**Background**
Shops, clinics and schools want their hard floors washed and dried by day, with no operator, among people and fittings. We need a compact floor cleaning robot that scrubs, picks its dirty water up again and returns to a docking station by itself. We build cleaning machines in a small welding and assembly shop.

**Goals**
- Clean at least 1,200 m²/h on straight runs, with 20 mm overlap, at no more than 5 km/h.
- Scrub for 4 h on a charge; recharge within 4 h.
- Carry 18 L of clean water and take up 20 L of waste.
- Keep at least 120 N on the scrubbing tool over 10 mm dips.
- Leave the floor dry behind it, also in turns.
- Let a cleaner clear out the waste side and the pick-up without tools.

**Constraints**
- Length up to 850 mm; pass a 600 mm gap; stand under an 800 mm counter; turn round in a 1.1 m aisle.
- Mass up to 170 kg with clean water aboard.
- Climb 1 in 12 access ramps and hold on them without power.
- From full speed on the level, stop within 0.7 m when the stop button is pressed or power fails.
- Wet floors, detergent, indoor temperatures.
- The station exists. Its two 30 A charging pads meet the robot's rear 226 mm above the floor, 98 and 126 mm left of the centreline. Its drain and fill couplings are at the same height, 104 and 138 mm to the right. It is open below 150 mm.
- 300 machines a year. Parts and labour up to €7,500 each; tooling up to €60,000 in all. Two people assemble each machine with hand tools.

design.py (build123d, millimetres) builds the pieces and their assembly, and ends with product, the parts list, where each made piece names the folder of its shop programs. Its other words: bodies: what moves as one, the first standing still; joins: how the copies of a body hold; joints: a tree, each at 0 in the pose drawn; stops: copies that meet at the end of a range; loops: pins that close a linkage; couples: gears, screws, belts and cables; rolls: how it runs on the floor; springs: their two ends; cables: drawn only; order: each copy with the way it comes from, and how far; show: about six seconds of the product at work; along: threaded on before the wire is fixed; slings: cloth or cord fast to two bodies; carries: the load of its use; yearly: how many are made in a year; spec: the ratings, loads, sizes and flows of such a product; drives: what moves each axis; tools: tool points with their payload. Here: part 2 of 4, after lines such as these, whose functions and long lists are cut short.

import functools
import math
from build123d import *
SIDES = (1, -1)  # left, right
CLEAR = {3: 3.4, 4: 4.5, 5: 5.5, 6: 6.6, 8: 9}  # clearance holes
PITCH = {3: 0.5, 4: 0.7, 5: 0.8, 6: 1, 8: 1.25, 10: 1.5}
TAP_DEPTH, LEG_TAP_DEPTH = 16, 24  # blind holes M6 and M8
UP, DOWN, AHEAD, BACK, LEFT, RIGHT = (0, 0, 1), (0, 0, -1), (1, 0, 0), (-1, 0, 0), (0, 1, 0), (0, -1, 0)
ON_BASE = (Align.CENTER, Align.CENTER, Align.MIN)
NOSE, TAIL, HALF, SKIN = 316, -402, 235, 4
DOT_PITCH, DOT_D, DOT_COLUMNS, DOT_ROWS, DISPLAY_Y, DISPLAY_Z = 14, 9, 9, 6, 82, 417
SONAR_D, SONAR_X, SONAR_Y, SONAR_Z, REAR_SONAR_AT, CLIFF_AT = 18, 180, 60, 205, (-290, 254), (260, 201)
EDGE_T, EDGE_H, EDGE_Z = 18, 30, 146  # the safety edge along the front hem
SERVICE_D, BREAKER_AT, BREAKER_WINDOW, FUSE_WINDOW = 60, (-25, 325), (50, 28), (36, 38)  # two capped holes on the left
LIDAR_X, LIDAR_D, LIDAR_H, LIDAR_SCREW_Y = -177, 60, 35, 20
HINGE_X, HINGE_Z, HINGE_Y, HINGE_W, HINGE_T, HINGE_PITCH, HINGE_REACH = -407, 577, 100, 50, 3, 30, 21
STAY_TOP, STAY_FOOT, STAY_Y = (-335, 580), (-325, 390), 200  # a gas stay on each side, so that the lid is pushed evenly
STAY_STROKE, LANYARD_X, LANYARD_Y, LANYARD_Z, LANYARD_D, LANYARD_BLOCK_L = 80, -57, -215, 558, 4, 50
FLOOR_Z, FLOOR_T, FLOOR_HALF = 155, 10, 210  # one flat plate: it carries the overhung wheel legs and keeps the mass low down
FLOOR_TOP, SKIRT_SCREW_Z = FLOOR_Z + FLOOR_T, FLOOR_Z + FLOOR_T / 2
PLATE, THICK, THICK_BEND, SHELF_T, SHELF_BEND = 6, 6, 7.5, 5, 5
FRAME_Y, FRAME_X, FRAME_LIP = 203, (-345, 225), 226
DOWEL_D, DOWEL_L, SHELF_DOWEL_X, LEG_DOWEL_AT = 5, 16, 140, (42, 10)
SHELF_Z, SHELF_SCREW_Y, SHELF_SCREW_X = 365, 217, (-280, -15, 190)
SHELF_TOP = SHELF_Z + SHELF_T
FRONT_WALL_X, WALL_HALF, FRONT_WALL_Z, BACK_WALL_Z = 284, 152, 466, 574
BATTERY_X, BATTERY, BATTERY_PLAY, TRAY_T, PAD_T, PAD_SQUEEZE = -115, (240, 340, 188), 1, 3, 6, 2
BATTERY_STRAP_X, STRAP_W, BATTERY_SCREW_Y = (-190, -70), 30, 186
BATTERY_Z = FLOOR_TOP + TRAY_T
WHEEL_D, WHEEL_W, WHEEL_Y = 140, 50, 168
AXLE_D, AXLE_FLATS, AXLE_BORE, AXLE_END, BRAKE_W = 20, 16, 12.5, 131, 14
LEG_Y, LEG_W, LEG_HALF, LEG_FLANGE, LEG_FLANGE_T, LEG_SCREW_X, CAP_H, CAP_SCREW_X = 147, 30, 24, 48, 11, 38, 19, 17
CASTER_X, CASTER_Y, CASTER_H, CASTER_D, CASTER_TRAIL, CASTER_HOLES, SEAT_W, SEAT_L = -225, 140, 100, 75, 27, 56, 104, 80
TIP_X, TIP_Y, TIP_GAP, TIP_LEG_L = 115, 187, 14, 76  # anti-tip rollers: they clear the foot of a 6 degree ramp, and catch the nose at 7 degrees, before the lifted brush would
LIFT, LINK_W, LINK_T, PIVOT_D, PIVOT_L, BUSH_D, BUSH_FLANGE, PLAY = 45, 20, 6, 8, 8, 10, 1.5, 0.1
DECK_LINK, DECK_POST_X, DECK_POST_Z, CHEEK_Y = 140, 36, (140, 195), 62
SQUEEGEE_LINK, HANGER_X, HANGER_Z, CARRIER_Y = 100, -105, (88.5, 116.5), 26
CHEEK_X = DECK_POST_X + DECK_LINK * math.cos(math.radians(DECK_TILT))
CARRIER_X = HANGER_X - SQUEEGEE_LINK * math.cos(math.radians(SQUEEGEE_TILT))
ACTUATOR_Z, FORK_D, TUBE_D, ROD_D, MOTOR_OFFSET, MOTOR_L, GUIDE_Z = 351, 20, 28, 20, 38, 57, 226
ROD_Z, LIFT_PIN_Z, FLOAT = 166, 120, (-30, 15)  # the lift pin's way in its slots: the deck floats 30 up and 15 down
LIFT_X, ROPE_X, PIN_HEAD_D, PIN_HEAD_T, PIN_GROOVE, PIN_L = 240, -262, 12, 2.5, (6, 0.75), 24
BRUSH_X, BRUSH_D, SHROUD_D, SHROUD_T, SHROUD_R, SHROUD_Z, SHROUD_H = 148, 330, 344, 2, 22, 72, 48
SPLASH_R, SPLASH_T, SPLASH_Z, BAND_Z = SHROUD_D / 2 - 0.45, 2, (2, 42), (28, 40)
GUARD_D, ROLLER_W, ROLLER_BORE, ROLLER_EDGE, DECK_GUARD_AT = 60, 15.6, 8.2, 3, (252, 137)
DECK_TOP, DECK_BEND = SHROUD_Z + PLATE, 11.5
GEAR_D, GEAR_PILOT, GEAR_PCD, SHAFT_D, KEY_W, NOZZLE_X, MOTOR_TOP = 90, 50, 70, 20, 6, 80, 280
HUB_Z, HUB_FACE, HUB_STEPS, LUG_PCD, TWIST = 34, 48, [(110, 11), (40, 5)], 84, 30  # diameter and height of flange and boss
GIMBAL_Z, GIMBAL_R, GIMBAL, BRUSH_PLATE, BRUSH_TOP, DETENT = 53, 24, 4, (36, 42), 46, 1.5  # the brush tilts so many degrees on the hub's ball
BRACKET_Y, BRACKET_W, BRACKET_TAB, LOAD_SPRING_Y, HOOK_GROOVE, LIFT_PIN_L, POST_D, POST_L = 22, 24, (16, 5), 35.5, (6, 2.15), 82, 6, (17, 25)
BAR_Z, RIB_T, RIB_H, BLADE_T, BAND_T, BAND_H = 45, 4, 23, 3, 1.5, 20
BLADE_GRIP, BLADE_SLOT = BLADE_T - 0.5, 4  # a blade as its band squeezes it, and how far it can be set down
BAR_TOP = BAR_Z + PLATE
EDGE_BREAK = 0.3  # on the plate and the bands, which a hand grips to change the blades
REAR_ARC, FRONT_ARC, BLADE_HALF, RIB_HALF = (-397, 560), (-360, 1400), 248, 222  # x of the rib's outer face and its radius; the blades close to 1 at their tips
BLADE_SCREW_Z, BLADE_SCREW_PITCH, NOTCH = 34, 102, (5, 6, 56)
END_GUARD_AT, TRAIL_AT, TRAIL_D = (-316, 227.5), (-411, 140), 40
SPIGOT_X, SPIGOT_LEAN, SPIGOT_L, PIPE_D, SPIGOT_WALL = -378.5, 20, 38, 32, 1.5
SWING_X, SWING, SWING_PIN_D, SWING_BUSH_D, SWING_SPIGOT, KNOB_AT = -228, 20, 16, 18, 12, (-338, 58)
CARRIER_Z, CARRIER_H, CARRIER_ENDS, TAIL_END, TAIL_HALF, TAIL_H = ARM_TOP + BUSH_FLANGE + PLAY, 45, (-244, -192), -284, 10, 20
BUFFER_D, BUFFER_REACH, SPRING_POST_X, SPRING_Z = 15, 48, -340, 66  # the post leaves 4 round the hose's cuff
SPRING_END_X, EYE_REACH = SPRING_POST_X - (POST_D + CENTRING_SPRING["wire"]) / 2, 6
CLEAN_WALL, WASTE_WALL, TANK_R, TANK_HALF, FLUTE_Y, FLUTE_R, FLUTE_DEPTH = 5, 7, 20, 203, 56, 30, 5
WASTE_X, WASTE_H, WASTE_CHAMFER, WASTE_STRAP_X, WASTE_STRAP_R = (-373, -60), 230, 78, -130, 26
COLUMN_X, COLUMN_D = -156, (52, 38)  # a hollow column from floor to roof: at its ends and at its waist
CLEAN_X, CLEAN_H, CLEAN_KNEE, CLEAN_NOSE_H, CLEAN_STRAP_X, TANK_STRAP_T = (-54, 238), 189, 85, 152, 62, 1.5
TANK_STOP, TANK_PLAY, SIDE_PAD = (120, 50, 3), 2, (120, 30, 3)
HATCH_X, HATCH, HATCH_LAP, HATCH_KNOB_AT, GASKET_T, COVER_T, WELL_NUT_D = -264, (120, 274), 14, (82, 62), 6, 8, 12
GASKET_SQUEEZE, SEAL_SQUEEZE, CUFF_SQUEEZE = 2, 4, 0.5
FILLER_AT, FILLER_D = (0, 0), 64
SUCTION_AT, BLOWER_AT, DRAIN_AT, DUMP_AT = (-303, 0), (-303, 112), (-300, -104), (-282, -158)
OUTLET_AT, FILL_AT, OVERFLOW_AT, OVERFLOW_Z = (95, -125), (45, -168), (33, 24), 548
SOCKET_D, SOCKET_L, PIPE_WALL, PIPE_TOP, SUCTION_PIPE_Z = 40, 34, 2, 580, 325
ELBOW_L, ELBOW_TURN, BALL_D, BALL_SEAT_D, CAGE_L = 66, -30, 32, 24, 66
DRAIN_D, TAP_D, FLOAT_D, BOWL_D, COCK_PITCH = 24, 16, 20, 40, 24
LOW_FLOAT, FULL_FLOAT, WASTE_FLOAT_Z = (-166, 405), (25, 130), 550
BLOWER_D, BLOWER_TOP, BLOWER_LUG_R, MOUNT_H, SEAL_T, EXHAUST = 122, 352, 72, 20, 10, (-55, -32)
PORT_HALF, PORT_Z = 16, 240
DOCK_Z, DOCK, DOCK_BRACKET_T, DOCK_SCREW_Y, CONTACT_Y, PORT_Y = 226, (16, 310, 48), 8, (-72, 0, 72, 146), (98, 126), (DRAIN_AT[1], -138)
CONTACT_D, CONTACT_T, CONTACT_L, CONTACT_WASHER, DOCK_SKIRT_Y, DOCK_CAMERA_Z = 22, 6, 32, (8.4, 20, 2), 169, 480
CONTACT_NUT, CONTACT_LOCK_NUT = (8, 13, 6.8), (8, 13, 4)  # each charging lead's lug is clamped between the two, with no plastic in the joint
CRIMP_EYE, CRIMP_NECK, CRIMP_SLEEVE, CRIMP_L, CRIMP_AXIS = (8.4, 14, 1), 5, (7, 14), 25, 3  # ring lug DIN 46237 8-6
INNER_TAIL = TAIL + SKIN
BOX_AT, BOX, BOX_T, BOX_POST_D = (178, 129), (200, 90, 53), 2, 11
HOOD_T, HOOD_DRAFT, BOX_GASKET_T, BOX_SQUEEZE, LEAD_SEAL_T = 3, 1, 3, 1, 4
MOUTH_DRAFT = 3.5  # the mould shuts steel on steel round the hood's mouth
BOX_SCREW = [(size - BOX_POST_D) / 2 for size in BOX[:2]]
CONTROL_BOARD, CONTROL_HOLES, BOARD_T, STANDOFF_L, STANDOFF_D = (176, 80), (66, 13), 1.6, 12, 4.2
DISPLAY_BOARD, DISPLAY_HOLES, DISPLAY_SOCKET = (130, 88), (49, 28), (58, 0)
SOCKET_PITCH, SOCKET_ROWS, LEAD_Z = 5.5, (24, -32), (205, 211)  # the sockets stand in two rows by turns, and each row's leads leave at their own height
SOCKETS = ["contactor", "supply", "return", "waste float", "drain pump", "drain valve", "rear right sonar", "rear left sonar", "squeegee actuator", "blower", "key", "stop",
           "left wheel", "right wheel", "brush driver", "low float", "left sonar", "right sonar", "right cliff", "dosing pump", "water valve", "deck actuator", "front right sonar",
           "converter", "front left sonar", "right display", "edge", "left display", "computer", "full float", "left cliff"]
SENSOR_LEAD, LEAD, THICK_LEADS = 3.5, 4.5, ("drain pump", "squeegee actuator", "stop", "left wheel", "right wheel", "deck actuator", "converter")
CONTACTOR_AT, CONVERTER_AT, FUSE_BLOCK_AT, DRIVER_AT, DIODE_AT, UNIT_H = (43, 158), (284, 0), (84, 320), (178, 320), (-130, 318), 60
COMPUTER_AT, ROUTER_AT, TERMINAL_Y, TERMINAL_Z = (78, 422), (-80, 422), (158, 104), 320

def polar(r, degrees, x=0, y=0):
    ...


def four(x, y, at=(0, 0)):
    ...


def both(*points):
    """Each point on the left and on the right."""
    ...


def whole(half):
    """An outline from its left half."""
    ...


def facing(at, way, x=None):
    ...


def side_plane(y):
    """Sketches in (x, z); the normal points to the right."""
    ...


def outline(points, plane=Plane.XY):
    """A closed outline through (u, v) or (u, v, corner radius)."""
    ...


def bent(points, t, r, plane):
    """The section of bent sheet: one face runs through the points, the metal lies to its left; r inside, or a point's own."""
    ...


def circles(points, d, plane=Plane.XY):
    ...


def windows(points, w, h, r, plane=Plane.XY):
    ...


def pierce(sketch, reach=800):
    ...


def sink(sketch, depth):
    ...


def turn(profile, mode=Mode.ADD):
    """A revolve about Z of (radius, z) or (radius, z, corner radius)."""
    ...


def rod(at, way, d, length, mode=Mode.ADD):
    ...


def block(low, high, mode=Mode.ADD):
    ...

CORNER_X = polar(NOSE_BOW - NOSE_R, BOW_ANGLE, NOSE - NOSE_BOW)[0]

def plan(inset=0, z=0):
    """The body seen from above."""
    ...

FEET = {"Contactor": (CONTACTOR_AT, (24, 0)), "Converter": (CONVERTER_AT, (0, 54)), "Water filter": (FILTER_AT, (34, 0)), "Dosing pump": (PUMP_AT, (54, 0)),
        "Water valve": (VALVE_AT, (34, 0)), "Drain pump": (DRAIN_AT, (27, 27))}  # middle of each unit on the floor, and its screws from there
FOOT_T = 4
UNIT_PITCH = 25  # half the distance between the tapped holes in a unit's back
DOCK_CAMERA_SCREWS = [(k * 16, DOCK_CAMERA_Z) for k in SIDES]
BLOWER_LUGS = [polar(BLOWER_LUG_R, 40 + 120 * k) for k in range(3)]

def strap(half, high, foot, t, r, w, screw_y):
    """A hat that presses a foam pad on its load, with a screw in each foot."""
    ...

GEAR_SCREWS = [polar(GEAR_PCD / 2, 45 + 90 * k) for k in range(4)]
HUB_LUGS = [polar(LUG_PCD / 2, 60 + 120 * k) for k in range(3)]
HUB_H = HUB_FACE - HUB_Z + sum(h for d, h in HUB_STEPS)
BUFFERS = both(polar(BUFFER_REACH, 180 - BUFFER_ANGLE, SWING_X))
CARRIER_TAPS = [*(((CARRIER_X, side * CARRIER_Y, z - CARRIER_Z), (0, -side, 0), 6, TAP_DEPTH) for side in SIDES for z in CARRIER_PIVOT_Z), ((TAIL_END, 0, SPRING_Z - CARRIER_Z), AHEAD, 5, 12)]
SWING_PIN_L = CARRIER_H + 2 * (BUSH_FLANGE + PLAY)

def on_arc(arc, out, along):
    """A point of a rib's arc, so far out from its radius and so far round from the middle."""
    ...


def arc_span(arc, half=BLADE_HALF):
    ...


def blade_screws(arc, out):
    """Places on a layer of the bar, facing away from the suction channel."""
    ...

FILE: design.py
def curved_strip(arc, inner, outer, low, high, hole, slot=0, half=RIB_HALF):
    span = arc_span(arc, half)
    with BuildSketch(Plane.XY.offset(low)) as sketch:
        with BuildLine():
            for out in (inner, outer):
                ThreePointArc(*(on_arc(arc, out, k * span) for k in (-1, 0, 1)))
            for side in SIDES:
                Line(on_arc(arc, inner, side * span), on_arc(arc, outer, side * span))
        make_face()
    with BuildPart() as part:
        extrude(sketch.sketch, amount=high - low, dir=UP)
        for plane in map(Plane, blade_screws(arc, 0)):
            pierce(windows([(slot / 2, 0)], hole + slot, hole, 2, plane) if slot else circles([(0, 0)], hole, plane), 15)
    return part.part


def make_rear_rib():
    return curved_strip(REAR_ARC, -RIB_T, 0, BAR_Z - RIB_H, BAR_Z, 4)


def make_front_rib():
    return curved_strip(FRONT_ARC, 0, RIB_T, BAR_Z - RIB_H, BAR_Z, 4)


def make_rear_blade():
    """In use it is set 2 lower in its slots and its lip folds back; here it stands straight"""
    return curved_strip(REAR_ARC, 0, BLADE_T, 0, BAR_Z, CLEAR[4], BLADE_SLOT, BLADE_HALF)


def make_front_blade():
    """Notches let the water into the channel."""
    w, h, pitch = NOTCH
    with BuildPart() as part:
        add(curved_strip(FRONT_ARC, -BLADE_T, 0, 0, BAR_Z, CLEAR[4], BLADE_SLOT, BLADE_HALF))
        for along in ((k + 0.5) * pitch for k in range(-4, 4)):
            with Locations(Location(on_arc(FRONT_ARC, 0, along), -math.degrees(along / FRONT_ARC[1]))):
                Box(20, w, h, align=ON_BASE, mode=Mode.SUBTRACT)
    return part.part


def edges_broken(blank, t):
    """Sheet of thickness t, chamfered round its outline on both sides."""
    with BuildPart() as part:
        add(blank)
        holes = [edge for face in part.faces() for wire in face.inner_wires() for edge in wire.edges()]
        normals = {}
        for face in part.faces():
            for edge in face.edges():
                normals.setdefault(edge, []).append(face.normal_at(edge @ 0.5))
        chamfer([edge for edge, ways in normals.items() if abs(ways[0].dot(ways[-1])) < 0.5 and abs(edge.length - t) > 0.01 and edge not in holes], EDGE_BREAK)
    return part.part


def rear_band_blank():
    return curved_strip(REAR_ARC, BLADE_GRIP, BLADE_GRIP + BAND_T, BLADE_SCREW_Z - BAND_H / 2, BLADE_SCREW_Z + BAND_H / 2, CLEAR[4])


def front_band_blank():
    return curved_strip(FRONT_ARC, -BLADE_GRIP - BAND_T, -BLADE_GRIP, BLADE_SCREW_Z - BAND_H / 2, BLADE_SCREW_Z + BAND_H / 2, CLEAR[4])


def make_rear_band():
    return edges_broken(rear_band_blank(), BAND_T)


def make_front_band():
    return edges_broken(front_band_blank(), BAND_T)


def squeegee_plate_blank():
    """Roofs the suction channel; two ears behind it carry the trailing wheels."""
    lap, (x, y) = BLADE_T + BAND_T, TRAIL_AT
    ear = [(y, TRAIL_D / 2 - 10), (y, BAR_TOP), (y - 36, BAR_TOP)]
    root = 36 - PLATE - DECK_BEND - 1  # it ends 1 short of the ear's bend
    with BuildPart() as part:
        with BuildSketch(Plane.XY.offset(BAR_Z)):
            with BuildLine():
                rear = ThreePointArc(*(on_arc(REAR_ARC, lap, k * arc_span(REAR_ARC)) for k in (-1, 0, 1)))
                front = ThreePointArc(*(on_arc(FRONT_ARC, -lap, k * arc_span(FRONT_ARC)) for k in (-1, 0, 1)))
                for end in (0, 1):
                    Line(rear @ end, front @ end)
            make_face()
            with Locations(*both((END_GUARD_AT[0] - 12, END_GUARD_AT[1]))):
                SlotOverall(48, 24)
            with Locations((KNOB_AT[0] - 8, 0)):
                RectangleRounded(46, 2 * KNOB_AT[1] + 40, 12)
            with Locations(*both((x + 6, y - 36 + root / 2))):
                Rectangle(40, root)
        extrude(amount=PLATE, dir=UP)
        for side in SIDES:
            extrude(bent([(side * u, v) for u, v in ear][::side], PLATE, DECK_BEND, Plane.YZ.offset(x - 14)), amount=26, dir=AHEAD)
        pierce(circles([(SPIGOT_X, 0)], PIPE_D - 4))
        pierce(circles(both(KNOB_AT, END_GUARD_AT), 6))
        pierce(circles([(x, TRAIL_D / 2)], 6, Plane.XZ))
    return part.part


def make_squeegee_plate():
    return edges_broken(squeegee_plate_blank(), PLATE)


def make_spigot():
    """For a hose of 32 bore; along Z, mitred where it is welded on."""
    with BuildPart() as part:
        rod((0, 0, -20), UP, PIPE_D, SPIGOT_L + 20)
        pierce(circles([(0, 0)], PIPE_D - 2 * SPIGOT_WALL))
        split(bisect_by=Plane.XY.rotated((0, -SPIGOT_LEAN, 0)))
    return part.part


def make_squeegee_arm():
    """The knobs clamp in open slots: the bar slides out for cleaning, and breaks away if it snags."""
    rear, wide = SPRING_POST_X - 10, KNOB_AT[1] + 18
    with BuildPart() as part:
        extrude(outline(whole([(SWING_X + 16, 16, 12), (SWING_X - 30, 44, 20), (KNOB_AT[0] + 40, 44, 20), (KNOB_AT[0] + 14, wide, 10), (rear, wide, 10)])), amount=PLATE)
        pierce(circles([(SWING_X, 0)], SWING_SPIGOT))
        with BuildSketch():
            with Locations(*both((rear, KNOB_AT[1]))):
                SlotCenterToCenter(2 * (KNOB_AT[0] - rear), CLEAR[6])
        extrude(amount=PLATE, mode=Mode.SUBTRACT)
        pierce(circles(BUFFERS, 6))
        pierce(circles([(SPRING_POST_X, 0)], 5))
    return part.part


def make_swing_pin():
    """Stands on the arm at z = 0, drawn down by a screw from below."""
    r, spigot, head = SWING_PIN_D / 2 - 0.02, SWING_SPIGOT / 2 - 0.02, SWING_PIN_D / 2 + 4
    with BuildPart() as part:
        turn([(0, 0.5 - PLATE), (spigot - 0.5, 0.5 - PLATE), (spigot, 1 - PLATE), (spigot, 0), (r - 0.4, 0), (r, 0.4), (r, SWING_PIN_L), (head, SWING_PIN_L), (head, SWING_PIN_L + 3), (0, SWING_PIN_L + 3)])
        rod((0, 0, -PLATE), UP, 6, TAP_DEPTH, Mode.SUBTRACT)
    return part.part


def make_carrier():
    """The links keep it level; its tail meets the buffers and takes the rope and the centring spring."""
    back, front = CARRIER_ENDS
    with BuildPart() as part:
        extrude(outline(whole([(front, CARRIER_Y, 3), (back, CARRIER_Y, 3), (back, TAIL_HALF, 9), (TAIL_END, TAIL_HALF, 3)])), amount=CARRIER_H)
        block((TAIL_END - 1, -CARRIER_Y, TAIL_H), (back, CARRIER_Y, CARRIER_H), Mode.SUBTRACT)
        pierce(circles([(SWING_X, 0)], SWING_BUSH_D))
        pierce(circles([(ROPE_X, 0)], 6))
        for at, way, d, depth in CARRIER_TAPS:
            rod(at, way, d, depth, Mode.SUBTRACT)
    return part.part


# ---------------------------------------------------------------- tanks and dock

WASTE_TOP, CLEAN_TOP = SHELF_TOP + WASTE_H, SHELF_TOP + CLEAN_H
COVER_GAP = GASKET_T - GASKET_SQUEEZE
COVER_Z = WASTE_TOP + COVER_GAP
HATCH_KNOBS = four(*HATCH_KNOB_AT, (HATCH_X, 0))
FLOATS = [((*FULL_FLOAT, CLEAN_TOP), UP), ((CLEAN_X[1], *LOW_FLOAT), AHEAD), ((WASTE_X[0] + WASTE_CHAMFER / 2, WASTE_CHAMFER / 2 - TANK_HALF, WASTE_FLOAT_Z), (*polar(1, 225), 0))]


def flutes(xs):
    """Two shallow flutes along a tank's floor keep it flat."""
    for side in SIDES:
        rod((xs[0], side * FLUTE_Y, FLUTE_DEPTH - FLUTE_R), AHEAD, 2 * FLUTE_R, xs[1] - xs[0], Mode.SUBTRACT)


def column():
    """The mould's two cones, which meet half way up the waste tank."""
    end, waist = (d / 2 for d in COLUMN_D)
    with BuildPart() as part:
        turn([(0, -1), (end + 12, -1), (end + 12, 0), (end, 0, 9), (waist, WASTE_H / 2), (end, WASTE_H, 9), (end + 12, WASTE_H), (end + 12, WASTE_H + 1), (0, WASTE_H + 1)])
    return part.part


def waste_body():
    back, front = WASTE_X
    with BuildPart() as part:
        extrude(outline(whole([(front, TANK_HALF), (back + WASTE_CHAMFER, TANK_HALF), (back, TANK_HALF - WASTE_CHAMFER)])), amount=WASTE_H, dir=UP)
        fillet(part.edges(), TANK_R)
        flutes(WASTE_X)
        with Locations((COLUMN_X, 0, 0)):
            add(column(), mode=Mode.SUBTRACT)
    return part.part


def clean_body():
    back, front = CLEAN_X
    with BuildPart() as part:
        extrude(outline([(back, 0), (front, 0), (front, CLEAN_NOSE_H), (CLEAN_KNEE, CLEAN_H), (back, CLEAN_H)], Plane.XZ), amount=TANK_HALF, both=True)
        fillet(part.edges(), TANK_R)
        flutes(CLEAN_X)
    return part.part


def tank(body, t, floats):
    add(body)
    add(body.solid().offset_3d([], -t), mode=Mode.SUBTRACT)
    for at, way in floats:
        with Locations(Pos(0, 0, -SHELF_TOP) * facing(at, way)):
            Cylinder(FLOAT_D / 2, 4 * t, mode=Mode.SUBTRACT)


def make_waste_tank():
    """20 L when the ball shuts the air off. The column props roof and floor against the blower's 18 kPa on a blocked hose."""
    with BuildPart() as part:
        tank(waste_body(), WASTE_WALL, FLOATS[2:])
        top = Plane.XY.offset(WASTE_H)
        pierce(windows([(HATCH_X, 0)], *HATCH, 25, top), 10)
        pierce(circles(HATCH_KNOBS, WELL_NUT_D, top), 10)
        pierce(circles([SUCTION_AT, BLOWER_AT], SOCKET_D), 10)
        pierce(circles([DRAIN_AT, DUMP_AT], DRAIN_D), 10)
    return part.part


def make_clean_tank():
    """18 L at the top float; what comes in beyond it runs down the overflow."""
    with BuildPart() as part:
        tank(clean_body(), CLEAN_WALL, FLOATS[:2])
        pierce(circles([FILLER_AT], FILLER_D, Plane.XY.offset(CLEAN_H)), 10)
        pierce(circles([OUTLET_AT, FILL_AT, OVERFLOW_AT], TAP_D), 10)
    return part.part


def make_waste_strap():
    with BuildPart() as part:
        strap(TANK_HALF + TANK_PLAY, WASTE_H, FRAME_LIP, TANK_STRAP_T, WASTE_STRAP_R, STRAP_W, SHELF_SCREW_Y)
    return part.part


def make_clean_strap():
    with BuildPart() as part:
        strap(TANK_HALF + TANK_PLAY, CLEAN_H, FRAME_LIP, TANK_STRAP_T, TANK_R, STRAP_W, SHELF_SCREW_Y)
    return part.part


def make_hatch_gasket():
    with BuildPart() as part:
        extrude(windows([(0, 0)], HATCH[0] + 2 * HATCH_LAP, HATCH[1] + 2 * HATCH_LAP, 25 + HATCH_LAP), amount=GASKET_T)
        pierce(windows([(0, 0)], *HATCH, 25))
    return part.part


def make_hatch_cover():
    with BuildPart() as part:
        extrude(windows([(0, 0)], 2 * HATCH_KNOB_AT[0] + 24, HATCH[1] + 2 * HATCH_LAP, 25 + HATCH_LAP), amount=COVER_T)
        pierce(circles(four(*HATCH_KNOB_AT), CLEAR[6]))
    return part.part


def pipe(length):
    with BuildPart() as part:
        rod((0, 0, 0), UP, PIPE_D, length)
        pierce(circles([(0, 0)], PIPE_D - 2 * PIPE_WALL))
    return part.part


def make_suction_pipe():
    return pipe(PIPE_TOP - SUCTION_PIPE_Z)


def make_air_pipe():
    return pipe(PIPE_TOP - BLOWER_TOP - 2)


def make_blower_seal():
    with BuildPart() as part:
        extrude(circles([(0, 0)], 64), amount=SEAL_T)
        pierce(circles([(0, 0)], PIPE_D - 2 * SEAL_SQUEEZE))
    return part.part


def make_dock_plate():
    """Lying flat, its outer face up; x runs across the robot."""
    t, w, h = DOCK
    with BuildPart() as part:
        extrude(windows([(0, 0)], w, h, 6), amount=t)
        pierce(circles([(y, 0) for y in DOCK_SCREW_Y], CLEAR[5]))
        sink(circles([(y, 0) for y in DOCK_SCREW_Y], 10, Plane.XY.offset(t)), 6)
        pierce(circles([(y, 0) for y in CONTACT_Y], 8.2))
        pierce(circles([(PORT_Y[0], 0)], DRAIN_D))
        pierce(circles([(PORT_Y[1], 0)], TAP_D))
    return part.part


def make_charging_contact():
    with BuildPart() as part:
        turn([(0, -CONTACT_L), (3.2, -CONTACT_L), (4, 0.8 - CONTACT_L), (4, 0), (CONTACT_D / 2, 0), (CONTACT_D / 2, CONTACT_T - 1.5), (CONTACT_D / 2 - 1.5, CONTACT_T), (0, CONTACT_T)])
    return part.part


# ---------------------------------------------------------------- control box and boards


HOOD_Z = FLOOR_TOP + BOX_T + BOX_GASKET_T - BOX_SQUEEZE
LEAD_SEAL_Y = CONTROL_BOARD[1] / 2 + 1
BOX_BASE = (BOX[0], 2 * (LEAD_SEAL_Y + LEAD_SEAL_T), BOX_POST_D / 2)


def socket_at(name):
    """Where a lead plugs into the control board, from the board's middle."""
    k = SOCKETS.index(name)
    return (k - (len(SOCKETS) - 1) / 2) * SOCKET_PITCH, SOCKET_ROWS[k % 2]


def lead_z(name):
    return LEAD_Z[SOCKETS.index(name) % 2]


def lead_d(name):
    return LEAD if name in THICK_LEADS else SENSOR_LEAD


def make_control_box():
    """The box's floor, which carries the board, the gasket and the lead seal."""
    with BuildPart() as part:
        extrude(windows([(0, 0)], *BOX_BASE), amount=BOX_T)
        pierce(circles(four(*BOX_SCREW), CLEAR[5]))
        pierce(circles(four(*CONTROL_HOLES), STANDOFF_D))
    return part.part


def make_box_gasket():
    with BuildPart() as part:
        extrude(windows([(0, 0)], *BOX_BASE), amount=BOX_GASKET_T)
        pierce(windows([(0, 0)], BOX[0] - 2 * BOX_POST_D, CONTROL_BOARD[1] - 2, 4))
        pierce(circles(four(*BOX_SCREW), CLEAR[5]))
    return part.part


def hood_mouth(grow, low, plane=Plane.XY):
    """The hood's open side, through which the leads leave."""
    half, high = CONTROL_BOARD[0] / 2 + grow, BOX[2] - HOOD_T + grow
    top = half - (high - low) * math.tan(math.radians(MOUTH_DRAFT))
    return outline([(-half, low), (half, low), (top, high, HOOD_T / 2), (-top, high, HOOD_T / 2)], plane)


def make_lead_seal():
    """Lying flat; it fills the hood's mouth and grips each lead. A knife slit from the top lets each lead in with its plug on"""
    with BuildPart() as part:
        extrude(hood_mouth(CUFF_SQUEEZE, BOX_SQUEEZE), amount=LEAD_SEAL_T)
        for name in SOCKETS:
            pierce(circles([(socket_at(name)[0], lead_z(name) - HOOD_Z)], lead_d(name)))
    return part.part


def hood_body():
    with BuildPart() as part:
        extrude(windows([(0, 0)], *BOX[:2], BOX_POST_D / 2), amount=BOX[2], taper=HOOD_DRAFT)
    return part.part


def make_control_cover():
    """A hood with no opening or seam on top. It lifts off the lead seal, and leaves all plugs in place and free to the fingers."""
    length, w, high = BOX
    with BuildPart() as room:
        with BuildSketch() as rim:
            Rectangle(length - 2 * HOOD_T, w - 2 * HOOD_T)
            with Locations(*four(*BOX_SCREW)):
                Circle(BOX_POST_D / 2, mode=Mode.SUBTRACT)
            fillet(rim.vertices(), 2)
        extrude(amount=high - HOOD_T, taper=HOOD_DRAFT)
        fillet(room.edges().group_by(Axis.Z)[-1], 1)
    with BuildPart() as part:
        add(hood_body())
        add(room.part, mode=Mode.SUBTRACT)
        extrude(hood_mouth(0, 0, Plane.XZ), amount=-w, mode=Mode.SUBTRACT)
        with Locations(*four(*BOX_SCREW)):
            Cone(CLEAR[5] / 2 + 0.5, CLEAR[5] / 2, high, align=ON_BASE, mode=Mode.SUBTRACT)
    return part.part


def board(size, holes):
    with BuildPart() as part:
        extrude(windows([(0, 0)], *size, 2), amount=BOARD_T)
        pierce(circles(four(*holes), 3.2))
    return part.part


def make_control_board():
    return board(CONTROL_BOARD, CONTROL_HOLES)


def make_display_board():
    return board(DISPLAY_BOARD, DISPLAY_HOLES)


# ---------------------------------------------------------------- standard parts

HEADS = {"ISO4762": {3: (5.5, 3, 2.5), 4: (7, 4, 3), 5: (8.5, 5, 4), 6: (10, 6, 5), 8: (13, 8, 6)},
         "ISO7380": {3: (5.7, 1.65, 2), 4: (7.6, 2.2, 2.5), 5: (9.5, 2.75, 3), 6: (10.5, 3.3, 4)}}  # diameter, height, key
SHOULDER_THREAD = 11  # ISO 7379, M6
CUFF_R, FLOAT_STEM_D, SONAR_BODY_D = PIPE_D / 2 - CUFF_SQUEEZE, 14, 15


def hexagon(across, z, high, mode=Mode.ADD):
    with BuildSketch(Plane.XY.offset(z)) as sketch:
        RegularPolygon(across / 2, 6, major_radius=False)
    extrude(sketch.sketch, amount=high, mode=mode)


def lathed(profile):
    with BuildPart() as part:
        turn(profile)
    return part.part


def ring(bore, outside, high, z=0):
    return lathed([(bore / 2, z), (outside / 2, z), (outside / 2, z + high), (bore / 2, z + high)])


@functools.cache
def screw(standard, d, length):
    head, high, key = HEADS[standard][d]
    crown = [(head / 2, high - 0.4), (head / 2 - 0.4, high)] if standard == "ISO4762" else [(head / 2, 0.15 * high), (0.42 * head, 0.65 * high), (0.28 * head, high)]
    with BuildPart() as part:
        turn([(0, -length), (d / 2 - 0.4, -length), (d / 2, 0.4 - length), (d / 2, 0), (head / 2, 0), *crown, (0, high)])
        hexagon(key, 0.45 * high, high, Mode.SUBTRACT)
    return part.part


@functools.cache
def shoulder_screw(length):
    """ISO 7379: the shoulder stands on z = 0, the thread points down."""
    r = PIVOT_D / 2 - 0.02
    with BuildPart() as part:
        turn([(0, -SHOULDER_THREAD), (2.5, -SHOULDER_THREAD), (3, 0.5 - SHOULDER_THREAD), (3, 0), (r, 0), (r, length), (6.5, length), (6.5, length + 5), (6, length + 5.5), (0, length + 5.5)])
        hexagon(4, length + 2.2, 4, Mode.SUBTRACT)
    return part.part


def nut(d, across, high):
    with BuildPart() as part:
        hexagon(across, 0, high)
        pierce(circles([(0, 0)], d))
    return part.part


def ring_lug():
    """Its eye lies on z = 0, and its insulated barrel points along x."""
    (bore, wide, t), (d, long) = CRIMP_EYE, CRIMP_SLEEVE
    with BuildPart() as part:
        extrude(circles([(0, 0)], wide), amount=t)
        block((0, -CRIMP_NECK / 2, 0), (CRIMP_L - long, CRIMP_NECK / 2, t))
        rod((CRIMP_L - long, 0, CRIMP_AXIS), AHEAD, d, long)
        pierce(circles([(0, 0)], bore))
    return part.part


def dowel():
    r = DOWEL_D / 2
    return lathed([(0, 0), (r - 0.5, 0), (r, 0.5), (r, DOWEL_L - 0.5), (r - 0.5, DOWEL_L), (0, DOWEL_L)])


def e_clip(groove, outside, t):
    with BuildPart() as part:
        add(ring(groove, outside, t))
        block((0, -0.42 * groove, 0), (outside, 0.42 * groove, t), Mode.SUBTRACT)
    return part.part


def flanged_bush(bore, outside, length):
    """The flange lies from z = 0 up."""
    r, wide = outside / 2 + 0.015, outside / 2 + 2.5
    return lathed([(bore / 2 + 0.02, 0), (wide, 0), (wide, BUSH_FLANGE), (r, BUSH_FLANGE), (r, length - 0.3), (r - 0.3, length), (bore / 2 + 0.02, length)])


def star_knob(stud):
    with BuildPart() as part:
        with BuildSketch(Plane.XY.offset(10)):
            Circle(16)
            with PolarLocations(19, 6):
                Circle(6, mode=Mode.SUBTRACT)
        extrude(amount=11)
        turn([(0, -stud), (3, -stud), (3, 0), (7, 0), (8, 10), (0, 10)])
    return part.part


def hose_tail(at, way, d, length):
    """A barbed tail of a unit, open down to its root."""
    rod(at, way, d, length)
    rod(Vector(at) + Vector(way) * (length - 5), way, d + 1, 3)
    rod(at, way, d - 2.5, length, Mode.SUBTRACT)


def tapped(points, way, d, depth=8):
    for at in points:
        rod(at, way, d, depth, Mode.SUBTRACT)


def thread(male, d, start, end, pitch=None):
    return {"male": male, "d": d, "pitch": pitch or PITCH[d], "from": list(start), "to": list(end)}


# ---------------------------------------------------------------- bought units; their insides are their makers'

BRAKE_Z = WHEEL_W - 10 - BRAKE_W
BALL_Z = BALL_D / 2 - CAGE_L
BALL_RISE = -BALL_Z - math.sqrt(BALL_D**2 - BALL_SEAT_D**2) / 2


def hub_stator():
    """Along Z from the tyre's inner face; the leads leave by the axle's bore."""
    end, collar = AXLE_END - WHEEL_Y, LEG_Y + LEG_W / 2 - WHEEL_Y
    with BuildPart() as part:
        rod((0, 0, end), UP, AXLE_D, collar - end)
        block((-AXLE_D, -AXLE_FLATS / 2, end), (AXLE_D, AXLE_FLATS / 2, 0), Mode.INTERSECT)
        turn([(0, collar), (12.5, collar), (12.5, 5), (48, 5), (48, BRAKE_Z), (20, BRAKE_Z), (20, BRAKE_Z + BRAKE_W), (0, BRAKE_Z + BRAKE_W)])
        rod((0, 0, end), UP, AXLE_BORE, 10, Mode.SUBTRACT)
    return part.part


def hub_wheel():
    r, rim = WHEEL_D / 2, WHEEL_D / 2 - 16
    with BuildPart() as part:
        turn([(12.55, 0), (r, 0, 8), (r, WHEEL_W, 8), (rim, WHEEL_W), (rim - 2, WHEEL_W - 3), (24, WHEEL_W - 3), (21, WHEEL_W - 1), (0, WHEEL_W - 1),
              (0, WHEEL_W - 9.9), (48.5, WHEEL_W - 9.9), (48.5, 4.9), (12.55, 4.9)])
        sink(circles([polar(rim - 9, 30 + 60 * k) for k in range(6)], 7, Plane.XY.offset(WHEEL_W)), 5)
    return part.part


def caster_plate():
    """Origin on the floor under the swivel."""
    with BuildPart() as part:
        extrude(windows([(0, 0)], CASTER_HOLES + 18, CASTER_HOLES + 18, 8, Plane.XY.offset(CASTER_H)), amount=-3)
        turn([(0, CASTER_H - 3), (22, CASTER_H - 3), (22, CASTER_H - 9), (6, CASTER_H - 9), (6, CASTER_H - 15.2), (10, CASTER_H - 15.2), (10, CASTER_H - 18), (0, CASTER_H - 18)])
        pierce(circles(four(CASTER_HOLES / 2, CASTER_HOLES / 2), CLEAR[6]))
    return part.part


def caster_fork():
    crown, axle = CASTER_H - 9.1, CASTER_D / 2
    with BuildPart() as part:
        extrude(outline([(18, crown), (-24, crown), (-CASTER_TRAIL - 11, axle - 9, 8), (-CASTER_TRAIL + 7, axle - 11, 8)], Plane.XZ), amount=17, both=True)
        block((-60, -14, 0), (30, 14, crown - 6), Mode.SUBTRACT)
        rod((0, 0, crown - 6), UP, 48, 6)
        rod((0, 0, crown - 6), UP, 12.1, 6, Mode.SUBTRACT)
        rod((-CASTER_TRAIL, -19, axle), LEFT, 10, 38)
    return part.part


def caster_wheel():
    return lathed([(5.04, -13.8), (12, -13.8), (12, -9), (26, -9), (26, -12.5), (CASTER_D / 2, -12.5, 6), (CASTER_D / 2, 12.5, 6), (26, 12.5), (26, 9), (12, 9), (12, 13.8), (5.04, 13.8)])


def fork_slot(way):
    """For a lug of THICK round a pin along Y at the origin; it opens that way along Z, with a lead-in."""
    half = THICK / 2 + 0.15
    side = [(half, -12 * way), (half, 8 * way), (half + 2, 10 * way)]
    pierce(outline([*side, *((-y, z) for y, z in reversed(side))], Plane.YZ), FORK_D)


def tube_length(pin_z, span):
    return ACTUATOR_Z - pin_z - span[1] - 10


def actuator_case(pin_z, span):
    """Origin on the upper pin."""
    tube = tube_length(pin_z, span)
    with BuildPart() as part:
        with Locations((0, 0, -3)):
            Box(FORK_D, FORK_D, 26)
        fork_slot(1)
        pierce(circles([(0, 0)], PIVOT_D + 0.1, Plane.XZ), FORK_D)
        extrude(windows([(0, MOTOR_OFFSET / 2)], 38, MOTOR_OFFSET + 38, 18, Plane.XY.offset(-16)), amount=-28)
        rod((0, MOTOR_OFFSET, -44), DOWN, 34, MOTOR_L)
        rod((0, 0, -44), DOWN, TUBE_D, tube - 44)
        rod((0, 0, -20), DOWN, ROD_D + 0.1, tube, Mode.SUBTRACT)
    return part.part


def actuator_rod(pin_z, span, forked):
    """Origin on the lower pin."""
    with BuildPart() as part:
        rod((0, 0, -10), UP, ROD_D, tube_length(pin_z, span) - 10)
        if forked:
            fork_slot(-1)
        pierce(circles([(0, 0)], PIVOT_D + 0.1, Plane.XZ), FORK_D)
    return part.part


def gearmotor():
    """Origin on the mounting face."""
    top = MOTOR_TOP - DECK_TOP
    with BuildPart() as part:
        turn([(12.55, -7), (GEAR_PILOT / 2 - 0.5, -7), (GEAR_PILOT / 2, -6.5), (GEAR_PILOT / 2, 0), (GEAR_D / 2, 0), (GEAR_D / 2, 72), (GEAR_D / 2 - 4, 72), (GEAR_D / 2 - 4, 76), (0, 76),
              (0, 40.1), (17, 40.1), (17, 9.9), (12.55, 9.9)])
        extrude(windows([(0, 0)], 86, 86, 26, Plane.XY.offset(76)), amount=top - 96)
        rod((0, 0, top - 20), UP, 70, 20)
        tapped([(x, y, 0) for x, y in GEAR_SCREWS], UP, 8, 16)
    return part.part


def gearmotor_shaft():
    shoulder, end = HUB_Z + HUB_H - DECK_TOP, HUB_Z + 1 - DECK_TOP
    with BuildPart() as part:
        turn([(0, end), (SHAFT_D / 2 - 0.6, end), (SHAFT_D / 2 - 0.01, end + 0.6), (SHAFT_D / 2 - 0.01, shoulder), (12.5, shoulder), (12.5, 10), (16.9, 10), (16.9, 40), (0, 40)])
        extrude(windows([(0, end + 14.5)], KEY_W, 22, KEY_W / 2 - 0.01, Plane.YZ.offset(SHAFT_D / 2 - 3.5)), amount=KEY_W, mode=Mode.SUBTRACT)
        rod((0, 0, end), UP, 8, 18, Mode.SUBTRACT)
    return part.part


def shaft_key():
    with BuildPart() as part:
        extrude(windows([(0, HUB_Z + 15.5 - DECK_TOP)], KEY_W, 22, KEY_W / 2 - 0.01, Plane.YZ.offset(SHAFT_D / 2 - 3.5)), amount=KEY_W)
    return part.part


def disc_brush():
    """A ball seat, and keyholes for the hub's three lugs. Pushed up, it twists on freely; lifted, it hangs with their heads in the pockets at the slots' ends.
    A gutter takes the water and lets it through to the bristles."""
    (low, high), top, r = BRUSH_PLATE, BRUSH_TOP, BRUSH_D / 2
    with BuildPart() as part:
        turn([(0, high), (60, high), (60, top - 8), (76, top - 8), (76, top), (r - 10, top), (r - 10, top - 14), (r - 14, top - 14), (r, 0), (80, 0), (88, top - 14), (56, top - 14), (56, low), (0, low)])
        with Locations((0, 0, GIMBAL_Z)):
            Sphere(GIMBAL_R + 0.04, mode=Mode.SUBTRACT)
        pierce(circles([polar(68, 30 * k) for k in range(12)], 8))
        for k in range(3):
            with BuildSketch(Plane.XY.offset(low)):
                SlotArc(CenterArc((0, 0), LUG_PCD / 2, 60 + 120 * k - TWIST, TWIST, mode=Mode.PRIVATE), PIVOT_D + 2.6)
                with Locations(polar(LUG_PCD / 2, 60 + 120 * k - TWIST)):
                    Circle(8)
            extrude(amount=high - low, mode=Mode.SUBTRACT)
        extrude(circles(HUB_LUGS, 14, Plane.XY.offset(low)), amount=DETENT, mode=Mode.SUBTRACT)
    return part.part


def band_clamp():
    r = SPLASH_R + SPLASH_T
    with BuildPart() as part:
        add(ring(2 * r, 2 * r + 1.6, BAND_Z[1] - BAND_Z[0], BAND_Z[0]))
        block((-r - 9, -14, BAND_Z[0]), (-r, 14, BAND_Z[1]))
    return part.part


def nozzle():
    with BuildPart() as part:
        hexagon(12, 0, 6)
        rod((0, 0, -PLATE), UP, 6, PLATE)
        hose_tail((0, 0, 6), UP, 8, 18)
        pierce(circles([(0, 0)], 3.5))
    return part.part


def rope_eye():
    with BuildPart() as part:
        extrude(outline([(-8, -8, 7), (8, -8, 7), (8, 11.9), (-8, 11.9)], Plane.XZ), amount=THICK / 2, both=True)
        rod((0, 0, -6), DOWN, 5, 14)
        pierce(circles([(0, 0)], PIVOT_D + 0.1, Plane.XZ))
    return part.part


def stud_post(d, stud, post_d, high):
    """A post on a threaded stud: rope terminal or buffer."""
    return lathed([(0, -stud), (d / 2, -stud), (d / 2, 0), (post_d / 2, 0), (post_d / 2, high, 1), (0, high)])

def spring_eye():
    with BuildPart() as part:
        turn([(0, -8), (2.5, -8), (2.5, 0), (5, 0), (5, 2), (0, 2)])
        extrude(outline([(-4, 0), (4, 0), (4, EYE_REACH + 4, 3.5), (-4, EYE_REACH + 4, 3.5)], Plane.XZ), amount=1.5, both=True)
        pierce(circles([(0, EYE_REACH)], 4, Plane.XZ))
    return part.part


def spring_post(high):
    """Its head keeps the spring's loop on."""
    return lathed([(0, -PLATE), (2.5, -PLATE), (2.5, 0), (POST_D / 2, 0), (POST_D / 2, high), (4.25, high), (4.25, high + 2, 0.5), (0, high + 2)])


def rubber_mount():
    return lathed([(0, SHELF_T), (2.5, SHELF_T), (2.5, 0), (10, 0), (10, -2), (8.5, -MOUNT_H / 2), (10, 2 - MOUNT_H), (10, -MOUNT_H), (2.5, -MOUNT_H), (2.5, 9 - MOUNT_H), (0, 9 - MOUNT_H)])


def blower():
    """Origin on the inlet face; the scroll turns its outlet down."""
    lug = SHELF_Z - MOUNT_H - BLOWER_TOP
    with BuildPart() as part:
        turn([(17, 0), (BLOWER_D / 2 - 3, 0, 5), (BLOWER_D / 2 - 3, -14), (BLOWER_D / 2, -14), (BLOWER_D / 2, -48, 8), (38, -48), (38, -95), (35, -95), (35, -125, 6), (0, -125), (0, -12), (17, -12)])
        for x, y in BLOWER_LUGS:
            with BuildSketch(Plane.XY.offset(lug)):
                SlotCenterPoint((0.86 * x, 0.86 * y), (x, y), 18)
            extrude(amount=-5)
        pierce(circles(BLOWER_LUGS, CLEAR[5]))
        rod((*EXHAUST, -16), DOWN, PIPE_D, 54)
        rod((*EXHAUST, -24), DOWN, PIPE_D - 4, 46, Mode.SUBTRACT)
        with Locations((0, 0, -125)):
            with PolarLocations(20, 12):
                Box(16, 3, 8, mode=Mode.SUBTRACT)
    return part.part


def muffler():
    """It ends in the floor's notch, so that the air leaves under the robot."""
    end = FLOOR_Z - BLOWER_TOP + 54
    return lathed([(CUFF_R, 0), (19, 0), (19, -18), (22, -24), (22, -76), (17, -84), (17, end), (14, end), (14, -18), (CUFF_R, -18)])


def pipe_socket():
    """Spin-welded under the waste tank's floor at z = 0; its pipe is welded in."""
    r = SOCKET_D / 2
    return lathed([(PIPE_D / 2, -4), (r + 4, -4), (r + 4, 0), (r, 0), (r, SOCKET_L - 5), (r - 1, SOCKET_L - 4), (PIPE_D / 2, SOCKET_L - 4)])


def tank_tail(d, tail, t):
    """Spin-welded under a tank's floor at z = 0; it reaches t into the tank."""
    with BuildPart() as part:
        turn([(0, t), (d / 2, t), (d / 2, 0), (d / 2 + 6, 0), (d / 2 + 6, -8), (0, -8)])
        hose_tail((0, 0, -8), DOWN, tail, 24)
        pierce(circles([(0, 0)], tail - 2.5))
    return part.part


def dock_port(d, tail):
    """Screwed into the dock plate, whose outer face is z = 0."""
    with BuildPart() as part:
        hexagon(d + 4, 0, 6)
        turn([(0, 16), (d / 2 - 3, 16), (d / 2 - 1, 13), (d / 2 - 1, 6), (d / 2, 6), (d / 2, -DOCK[0]), (0, -DOCK[0])])
        hose_tail((0, 0, -DOCK[0]), DOWN, tail, 24)
        pierce(circles([(0, 0)], tail - 2.5))
    return part.part


def elbow():
    """On a pipe's top at z = 0, under the hatch, through which it lifts straight off; its duct runs along X."""
    rod((0, 0, -14), UP, PIPE_D + 6, 33)
    block((0, -15, 0), (ELBOW_L, 15, 19))
    rod((0, 0, -14), UP, 2 * CUFF_R, 14, Mode.SUBTRACT)
    rod((0, 0, 0), UP, PIPE_D - 4, 17, Mode.SUBTRACT)
    block((0, -13, 2), (ELBOW_L, 13, 17), Mode.SUBTRACT)


def debris_bag():
    with BuildPart() as part:
        with Locations((ELBOW_L, 0, 19)):
            Cone(22, 30, 140, align=(Align.CENTER, Align.CENTER, Align.MAX))
        elbow()
        rod((ELBOW_L, 0, 17), DOWN, 42, 136, Mode.SUBTRACT)
    return part.part


def float_cage():
    """The water lifts the ball onto the seat at z = 0. The mesh over its windows, which keeps lint and foam out, is left off"""
    with BuildPart() as part:
        rod((ELBOW_L, 0, 19), DOWN, BALL_D + 10, CAGE_L + 22)
        elbow()
        rod((ELBOW_L, 0, 0), UP, BALL_SEAT_D, 17, Mode.SUBTRACT)
        rod((ELBOW_L, 0, 0), DOWN, BALL_D + 1, CAGE_L, Mode.SUBTRACT)
        with Locations((ELBOW_L, 0, -CAGE_L / 2)):
            with PolarLocations(BALL_D / 2 + 2, 6):
                Box(12, 11, CAGE_L - 12, mode=Mode.SUBTRACT)
    return part.part


def float_ball():
    with BuildPart() as part:
        Sphere(BALL_D / 2)
    return part.part


def dump_cock():
    """Its flange lies under the floor at z = 0; the quarter-turn handle points to the rear, and is drawn shut"""
    with BuildPart() as part:
        extrude(windows([(0, 0)], 28, 2 * COCK_PITCH + 12, 6), amount=-FOOT_T)
        hexagon(24, -32, 32)
        hose_tail((0, 0, 0), UP, 19, FLOOR_T + 24)
        rod((0, 0, -18), BACK, 10, 24)
        extrude(windows([(0, -18)], 44, 8, 3, Plane.YZ.offset(-22)), amount=-12)
        pierce(circles([(0, 0)], 16.5))
        pierce(circles(both((0, COCK_PITCH)), CLEAR[5]))
    return part.part


def filler_cap():
    with BuildPart() as part:
        turn([(0, 10), (FILLER_D / 2 + 7, 10, 3), (FILLER_D / 2 + 7, 0), (FILLER_D / 2 + 0.8, 0), (FILLER_D / 2 + 0.8, -10), (27, -12), (24, -60), (0, -60), (0, -58), (22.5, -58), (25.5, 4), (0, 4)])
        block((-30, -4, 10), (30, 4, 20))
    return part.part


def well_nut():
    return lathed([(3, COVER_GAP), (7.5, COVER_GAP), (7.5, 0), (WELL_NUT_D / 2 + 0.2, 0), (WELL_NUT_D / 2 + 0.2, -13), (3, -13)])


def float_switch(near, far):
    """The float lies between near and far from the tank's outside."""
    return lathed([(0, 6), (13, 6), (13, 1.5), (FLOAT_STEM_D / 2, 1.5), (FLOAT_STEM_D / 2, -10), (4, -11), (4, 2 - near), (8.5, -near), (8.5, -far, 3), (0, -far)])


def sleeve(bore, hole, lip, t, length):
    """Rubber that lines a hole for a sensor or for leads; its lip lies on z = 0."""
    r = hole / 2 + 0.15 * (hole - bore) / 2
    return lathed([(bore / 2, t), (lip / 2, t), (lip / 2, 0.1), (r, 0.1), (r, 1 - length), (r - 1, -length), (bore / 2, -length)])


def foot(name, w):
    """The base of a unit that stands on the floor."""
    dx, dy = FEET[name][1]
    extrude(windows([(0, 0)], max(2 * dx + 12, w), max(2 * dy + 12, w), 4), amount=FOOT_T)
    pierce(circles([(dx, dy), (-dx, -dy)], CLEAR[5]))


def two_tails(z):
    for side in SIDES:
        hose_tail((side * PORT_HALF, 0, z), UP, 8, PORT_Z - FLOOR_TOP - z)


def water_filter():
    """Its bowl hangs through the floor and unscrews from below; with the bowl off, a valve in its head holds the tank back."""
    with BuildPart() as part:
        foot("Water filter", 44)
        turn([(0, -34), (BOWL_D / 2 - 2, -34, 4), (BOWL_D / 2, 0), (22, 0), (22, 58, 3), (0, 58)])
        two_tails(58)
    return part.part


def dosing_pump():
    with BuildPart() as part:
        foot("Dosing pump", 40)
        extrude(windows([(0, 0)], 54, 40, 8), amount=56)
        rod((-46, 0, 24), AHEAD, 36, 92)
        two_tails(56)
    return part.part


def water_valve():
    with BuildPart() as part:
        foot("Water valve", 30)
        extrude(windows([(0, 0)], 34, 30, 5), amount=38)
        extrude(windows([(0, 0)], 48, 24, 10, Plane.XY.offset(38)), amount=18)
        two_tails(56)
    return part.part


def drain_pump():
    with BuildPart() as part:
        foot("Drain pump", 52)
        turn([(0, 0), (23, 0), (23, 44), (29, 46), (29, 80, 4), (17, 80), (17, 92), (12, 92), (12, 70), (0, 70)])
        hose_tail((-27, 0, DOCK_Z - FLOOR_TOP), BACK, 19, 24)
    return part.part


def drain_valve():
    """Screwed into the pump's inlet at z = 0."""
    with BuildPart() as part:
        rod((0, 0, -12), UP, 24, 12)
        hexagon(32, 0, 40)
        extrude(windows([(0, 22)], 50, 44, 6, side_plane(-14)), amount=48)
        hose_tail((0, 0, 40), UP, 19, 22)
        pierce(circles([(0, 0)], 16.5))
    return part.part


def battery():
    length, w, h = BATTERY
    with BuildPart() as part:
        Box(length, w, h, align=ON_BASE)
        fillet(part.edges(), 5)
        for y in TERMINAL_Y:
            rod((length / 2, y, TERMINAL_Z - BATTERY_Z), AHEAD, 8, 14)
        breaker = [(BREAKER_AT[0] - BATTERY_X, BREAKER_AT[1] - BATTERY_Z)]
        extrude(windows(breaker, 40, 20, 2, side_plane(w / 2)), amount=-3)
        extrude(windows(breaker, 8, 14, 2, side_plane(w / 2)), amount=-14)  # the breaker's toggle
    return part.part


def main_fuse():
    """On the battery's plus stud, along X."""
    with BuildPart() as part:
        extrude(windows([(0, -16)], 22, 56, 4, Plane.YZ), amount=24)
        rod((0, 0, 0), AHEAD, 8, 16, Mode.SUBTRACT)
    return part.part


def contactor():
    with BuildPart() as part:
        foot("Contactor", 36)
        extrude(windows([(0, 0)], 36, 36, 10), amount=46)
        extrude(circles([(side * 10, 0) for side in SIDES], 8), amount=56)
    return part.part


def converter():
    with BuildPart() as part:
        foot("Converter", 34)
        extrude(windows([(0, 0)], 34, 94, 3), amount=26)
        sink(windows([(k * 6, 0) for k in range(-2, 3)], 3, 100, 1, Plane.XY.offset(26)), 5)
    return part.part


def wall_unit(w, h, deep, ribs=0, d=4):
    """A case with two tapped holes in its back at z = 0, and fins on its front."""
    with BuildPart() as part:
        extrude(windows([(0, 0)], w, h, 4), amount=deep)
        if ribs:
            sink(windows([((k - (ribs - 1) / 2) * (w - 16) / ribs, 0) for k in range(ribs)], 4, h - 30, 1, Plane.XY.offset(deep)), 5)
        tapped([(side * UNIT_PITCH, 0, 0) for side in SIDES], UP, d)
    return part.part


def fuse_block():
    """Its six fuses stand out through the frame's window."""
    with BuildPart() as part:
        add(wall_unit(80, UNIT_H, 30))
        extrude(windows([(0, 0)], FUSE_WINDOW[0] - 2, FUSE_WINDOW[1] - 2, 4), amount=-THICK - 2)
        extrude(windows([(0, (k - 2.5) * 5.8) for k in range(6)], 19, 5, 1), amount=-THICK - 8)
    return part.part


def safety_edge():
    """A hollow rubber strip, bent round the nose; it switches in its first 3 of squeeze."""
    with BuildPart() as part:
        extrude(plan(-EDGE_T, EDGE_Z), amount=EDGE_H, dir=UP)
        fillet(part.edges().filter_by(Axis.Z, reverse=True), EDGE_H / 2 - 3)
        pierce(plan())
        split(bisect_by=Plane.YZ.offset(CORNER_X - 10))
    return part.part


def service_cap():
    r = SERVICE_D / 2
    return lathed([(0, 2), (r + 3, 2, 1.5), (r + 3, 0), (r + 0.3, 0), (r + 0.3, -SKIN - 1), (r - 1, -SKIN - 2), (r - 2, -SKIN - 2), (r - 2, 0), (0, 0)])


def depth_camera():
    with BuildPart() as part:
        add(wall_unit(72, 22, 16, d=3))
        sink(circles([(k * 22, 0) for k in (-1, 0, 1)], 11, Plane.XY.offset(16)), 1.5)
    return part.part


def dock_camera():
    with BuildPart() as part:
        extrude(windows([(0, 0)], 42, 30, 3), amount=5)
        rod((0, 0, 0), DOWN, 16, SHELF_T + 2)
        pierce(circles([(y, 0) for y, z in DOCK_CAMERA_SCREWS], CLEAR[3]))
    return part.part


def lidar():
    r = LIDAR_D / 2
    with BuildPart() as part:
        turn([(0, 0), (r, 0), (r, 11, 1), (r - 3, 11), (r - 3, LIDAR_H, 22), (0, LIDAR_H)])
        tapped([(0, side * LIDAR_SCREW_Y, 0) for side in SIDES], UP, 4)
    return part.part


def sonar():
    return lathed([(0, 1.5), (SONAR_BODY_D / 2, 1.5, 0.5), (SONAR_BODY_D / 2, -14), (0, -14)])


def panel_switch(head):
    """A 22 mm operator: its bezel on z = 0, the contacts below."""
    with BuildPart() as part:
        turn([(0, -30), (10, -30), (10, -14), (11, -14), (11, 0), (14.5, 0), (14.5, 4), *head])
    return part.part


def key_switch():
    with BuildPart() as part:
        add(panel_switch([(12, 12), (0, 12)]))
        extrude(outline([(-4, 12), (4, 12), (4, 16), (11, 18, 2), (11, 34, 7), (-11, 34, 7), (-11, 18, 2), (-4, 16)], Plane.YZ), amount=2, both=True)
        pierce(circles([(0, 28)], 5, Plane.YZ))
    return part.part


def hinge_half(on_lid):
    """Origin on the pin; the frame's leaf is cranked to lie inside the rear shell."""
    inner = INNER_TAIL - HINGE_X
    with BuildPart() as part:
        if on_lid:
            block((0, -HINGE_W / 2, 1), (HINGE_REACH + 8, HINGE_W / 2, 1 + HINGE_T))
            pierce(circles([(0, 0)], 10, Plane.XZ))
            extrude(outline([(-4.5, -4.5, 4.4), (5, -4.5, 4.4), (5, 1), (8, 1), (8, 4), (-4.5, 4, 4)], Plane.XZ), amount=HINGE_W / 4 - 0.1, both=True)
            pierce(circles([(0, 0)], 4.1, Plane.XZ))
            pierce(circles(both((HINGE_REACH, HINGE_PITCH / 2)), CLEAR[5]))
        else:
            extrude(bent([(inner + HINGE_T, -HINGE_REACH - 10), (inner + HINGE_T, -1.5), (0, -1.5)], HINGE_T, 0.5, Plane.XZ), amount=HINGE_W / 2, both=True)
            extrude(circles([(0, 0)], 9, Plane.XZ), amount=HINGE_W / 2, both=True)
            extrude(circles([(0, 0)], 15, Plane.XZ), amount=HINGE_W / 4, both=True, mode=Mode.SUBTRACT)
            extrude(circles([(0, 0)], 4, Plane.XZ), amount=HINGE_W / 2, both=True)
            pierce(circles([(side * HINGE_PITCH / 2, -HINGE_REACH) for side in SIDES], CLEAR[5], Plane.YZ))
    return part.part


def stay_length(degrees):
    x, z = STAY_TOP[0] - HINGE_X, STAY_TOP[1] - HINGE_Z
    return math.dist(polar(math.hypot(x, z), math.degrees(math.atan2(z, x)) + degrees, HINGE_X, HINGE_Z), STAY_FOOT)


STAY_L = stay_length(0)
LANYARD_ENDS, COIL_R, COIL_TURNS, FERRULE_L = [(LANYARD_X, STAY_FOOT[1]), (LANYARD_X, LANYARD_Z)], 7.1, 12, 22


def lanyard():
    """A cord that coils itself beside the tanks, clear of the seam; drawn out it is 594 between its eyes, and so taut with the lid open."""
    plane, low = side_plane(LANYARD_Y), STAY_FOOT[1] + FERRULE_L
    high = LANYARD_Z - FERRULE_L - low
    with BuildPart() as part:
        with BuildLine():
            cord = Helix(high / COIL_TURNS, high, COIL_R, center=(LANYARD_X - COIL_R, LANYARD_Y, low))
        sweep(circles([(0, 0)], LANYARD_D, Plane(cord @ 0, z_dir=cord % 0)), cord, is_frenet=True)
        for (x, z), way in zip(LANYARD_ENDS, (UP, DOWN)):
            rod((x, LANYARD_Y, z), way, 5.6, FERRULE_L + 3)
        extrude(circles(LANYARD_ENDS, 16, plane), amount=THICK / 2, both=True)
        pierce(circles(LANYARD_ENDS, PIVOT_D + 0.1, plane))
    return part.part


def stay_half(tube):
    """Along Z from the tube's eye; it has 2 of its stroke left when the lid is open."""
    piston, eye = 34, 0 if tube else STAY_L
    end = piston + 8 + STAY_STROKE
    with BuildPart() as part:
        if tube:
            turn([(0, 5), (3.5, 5), (3.5, 20), (7.5, 22), (7.5, end + 10), (3.05, end + 10), (3.05, end), (6, end), (6, 26), (0, 26)])
        else:
            turn([(0, piston), (5.95, piston), (5.95, piston + 8), (3, piston + 8), (3, STAY_L - 5), (0, STAY_L - 5)])
        extrude(circles([(0, eye)], 15, Plane.XZ), amount=PIVOT_L / 2 - PLAY, both=True)
        pierce(circles([(0, eye)], PIVOT_D + 0.05, Plane.XZ))
    return part.part


# ---------------------------------------------------------------- places

DECK = Pos(BRUSH_X, 0, 0)
WHEELS = [facing((0, side * WHEEL_Y, WHEEL_D / 2), (0, side, 0), AHEAD) for side in SIDES]
LEGS = [Pos(0, side * LEG_Y, WHEEL_D / 2) for side in SIDES]
CASTERS = [Pos(CASTER_X, side * CASTER_Y, 0) for side in SIDES]
CASTER_AXLES = [facing((CASTER_X - CASTER_TRAIL, side * CASTER_Y, CASTER_D / 2), LEFT) for side in SIDES]
LINKS = [((x, side * y, z), (far, side * y, z - LIFT / 2), Vector(0, side, 0))  # pivot on the frame, moving pivot, outward
         for x, far, y, heights in ((DECK_POST_X, CHEEK_X, CHEEK_Y, DECK_POST_Z), (HANGER_X, CARRIER_X, CARRIER_Y, HANGER_Z)) for z in heights for side in SIDES]
LINK_PLACES = [facing(Vector(a) + out * (PLAY + BUSH_FLANGE), out, Vector(b) - Vector(a)) for a, b, out in LINKS]
PIVOTS = [facing(at, out) for a, b, out in LINKS for at in (a, b)]
PINS = [facing((x, -FORK_D / 2 - PLAY, z), LEFT, DOWN) for x, z in ((LIFT_X, ACTUATOR_Z), (ROPE_X, ACTUATOR_Z), (ROPE_X, ROD_Z))]
PINS += [facing((LANYARD_X, LANYARD_Y + FORK_D / 2 + PLAY, LANYARD_Z), RIGHT, DOWN)]
DECK_GUARDS = [Pos(x, y, DECK_TOP) for x, y in both(DECK_GUARD_AT)]
END_GUARDS = [Pos(x, y, BAR_TOP) for x, y in both(END_GUARD_AT)]
TRAILERS = [facing((TRAIL_AT[0], side * TRAIL_AT[1], TRAIL_D / 2), (0, side, 0)) for side in SIDES]
ROLLERS = [*DECK_GUARDS, *END_GUARDS, *TRAILERS]
TIPPERS = [facing((TIP_X, side * TIP_Y, TIP_GAP + TRAIL_D / 2), (0, side, 0)) for side in SIDES]
ON_SHOULDER = Pos(0, 0, 0.2)
LOAD_SPRINGS = both((LIFT_X, LOAD_SPRING_Y))
CLIFFS = [facing((x, y, FLOOR_Z), DOWN) for x, y in both(CLIFF_AT)]
SHUT_OFF = Pos(*BLOWER_AT, PIPE_TOP) * Rot(0, 0, ELBOW_TURN)
BALL = SHUT_OFF * Pos(ELBOW_L, 0, BALL_Z)
FRAME_INSIDE = FRAME_Y - THICK
SPIGOT = Pos(SPIGOT_X, 0, BAR_TOP) * Rot(0, SPIGOT_LEAN, 0)
DOCK_FACE = INNER_TAIL - DOCK[0]
DOCK_PLACE = facing((INNER_TAIL, 0, DOCK_Z), BACK, LEFT)
CRIMP_X = INNER_TAIL + CONTACT_WASHER[2] + CONTACT_NUT[2]
BOARD_Z, DISPLAY_X = FLOOR_TOP + STANDOFF_L, FRONT_WALL_X + STANDOFF_L
DISPLAYS = [facing((DISPLAY_X, side * DISPLAY_Y, DISPLAY_Z), AHEAD, (0, side, 0)) for side in SIDES]
HINGES = [Pos(HINGE_X, side * HINGE_Y, HINGE_Z) for side in SIDES]
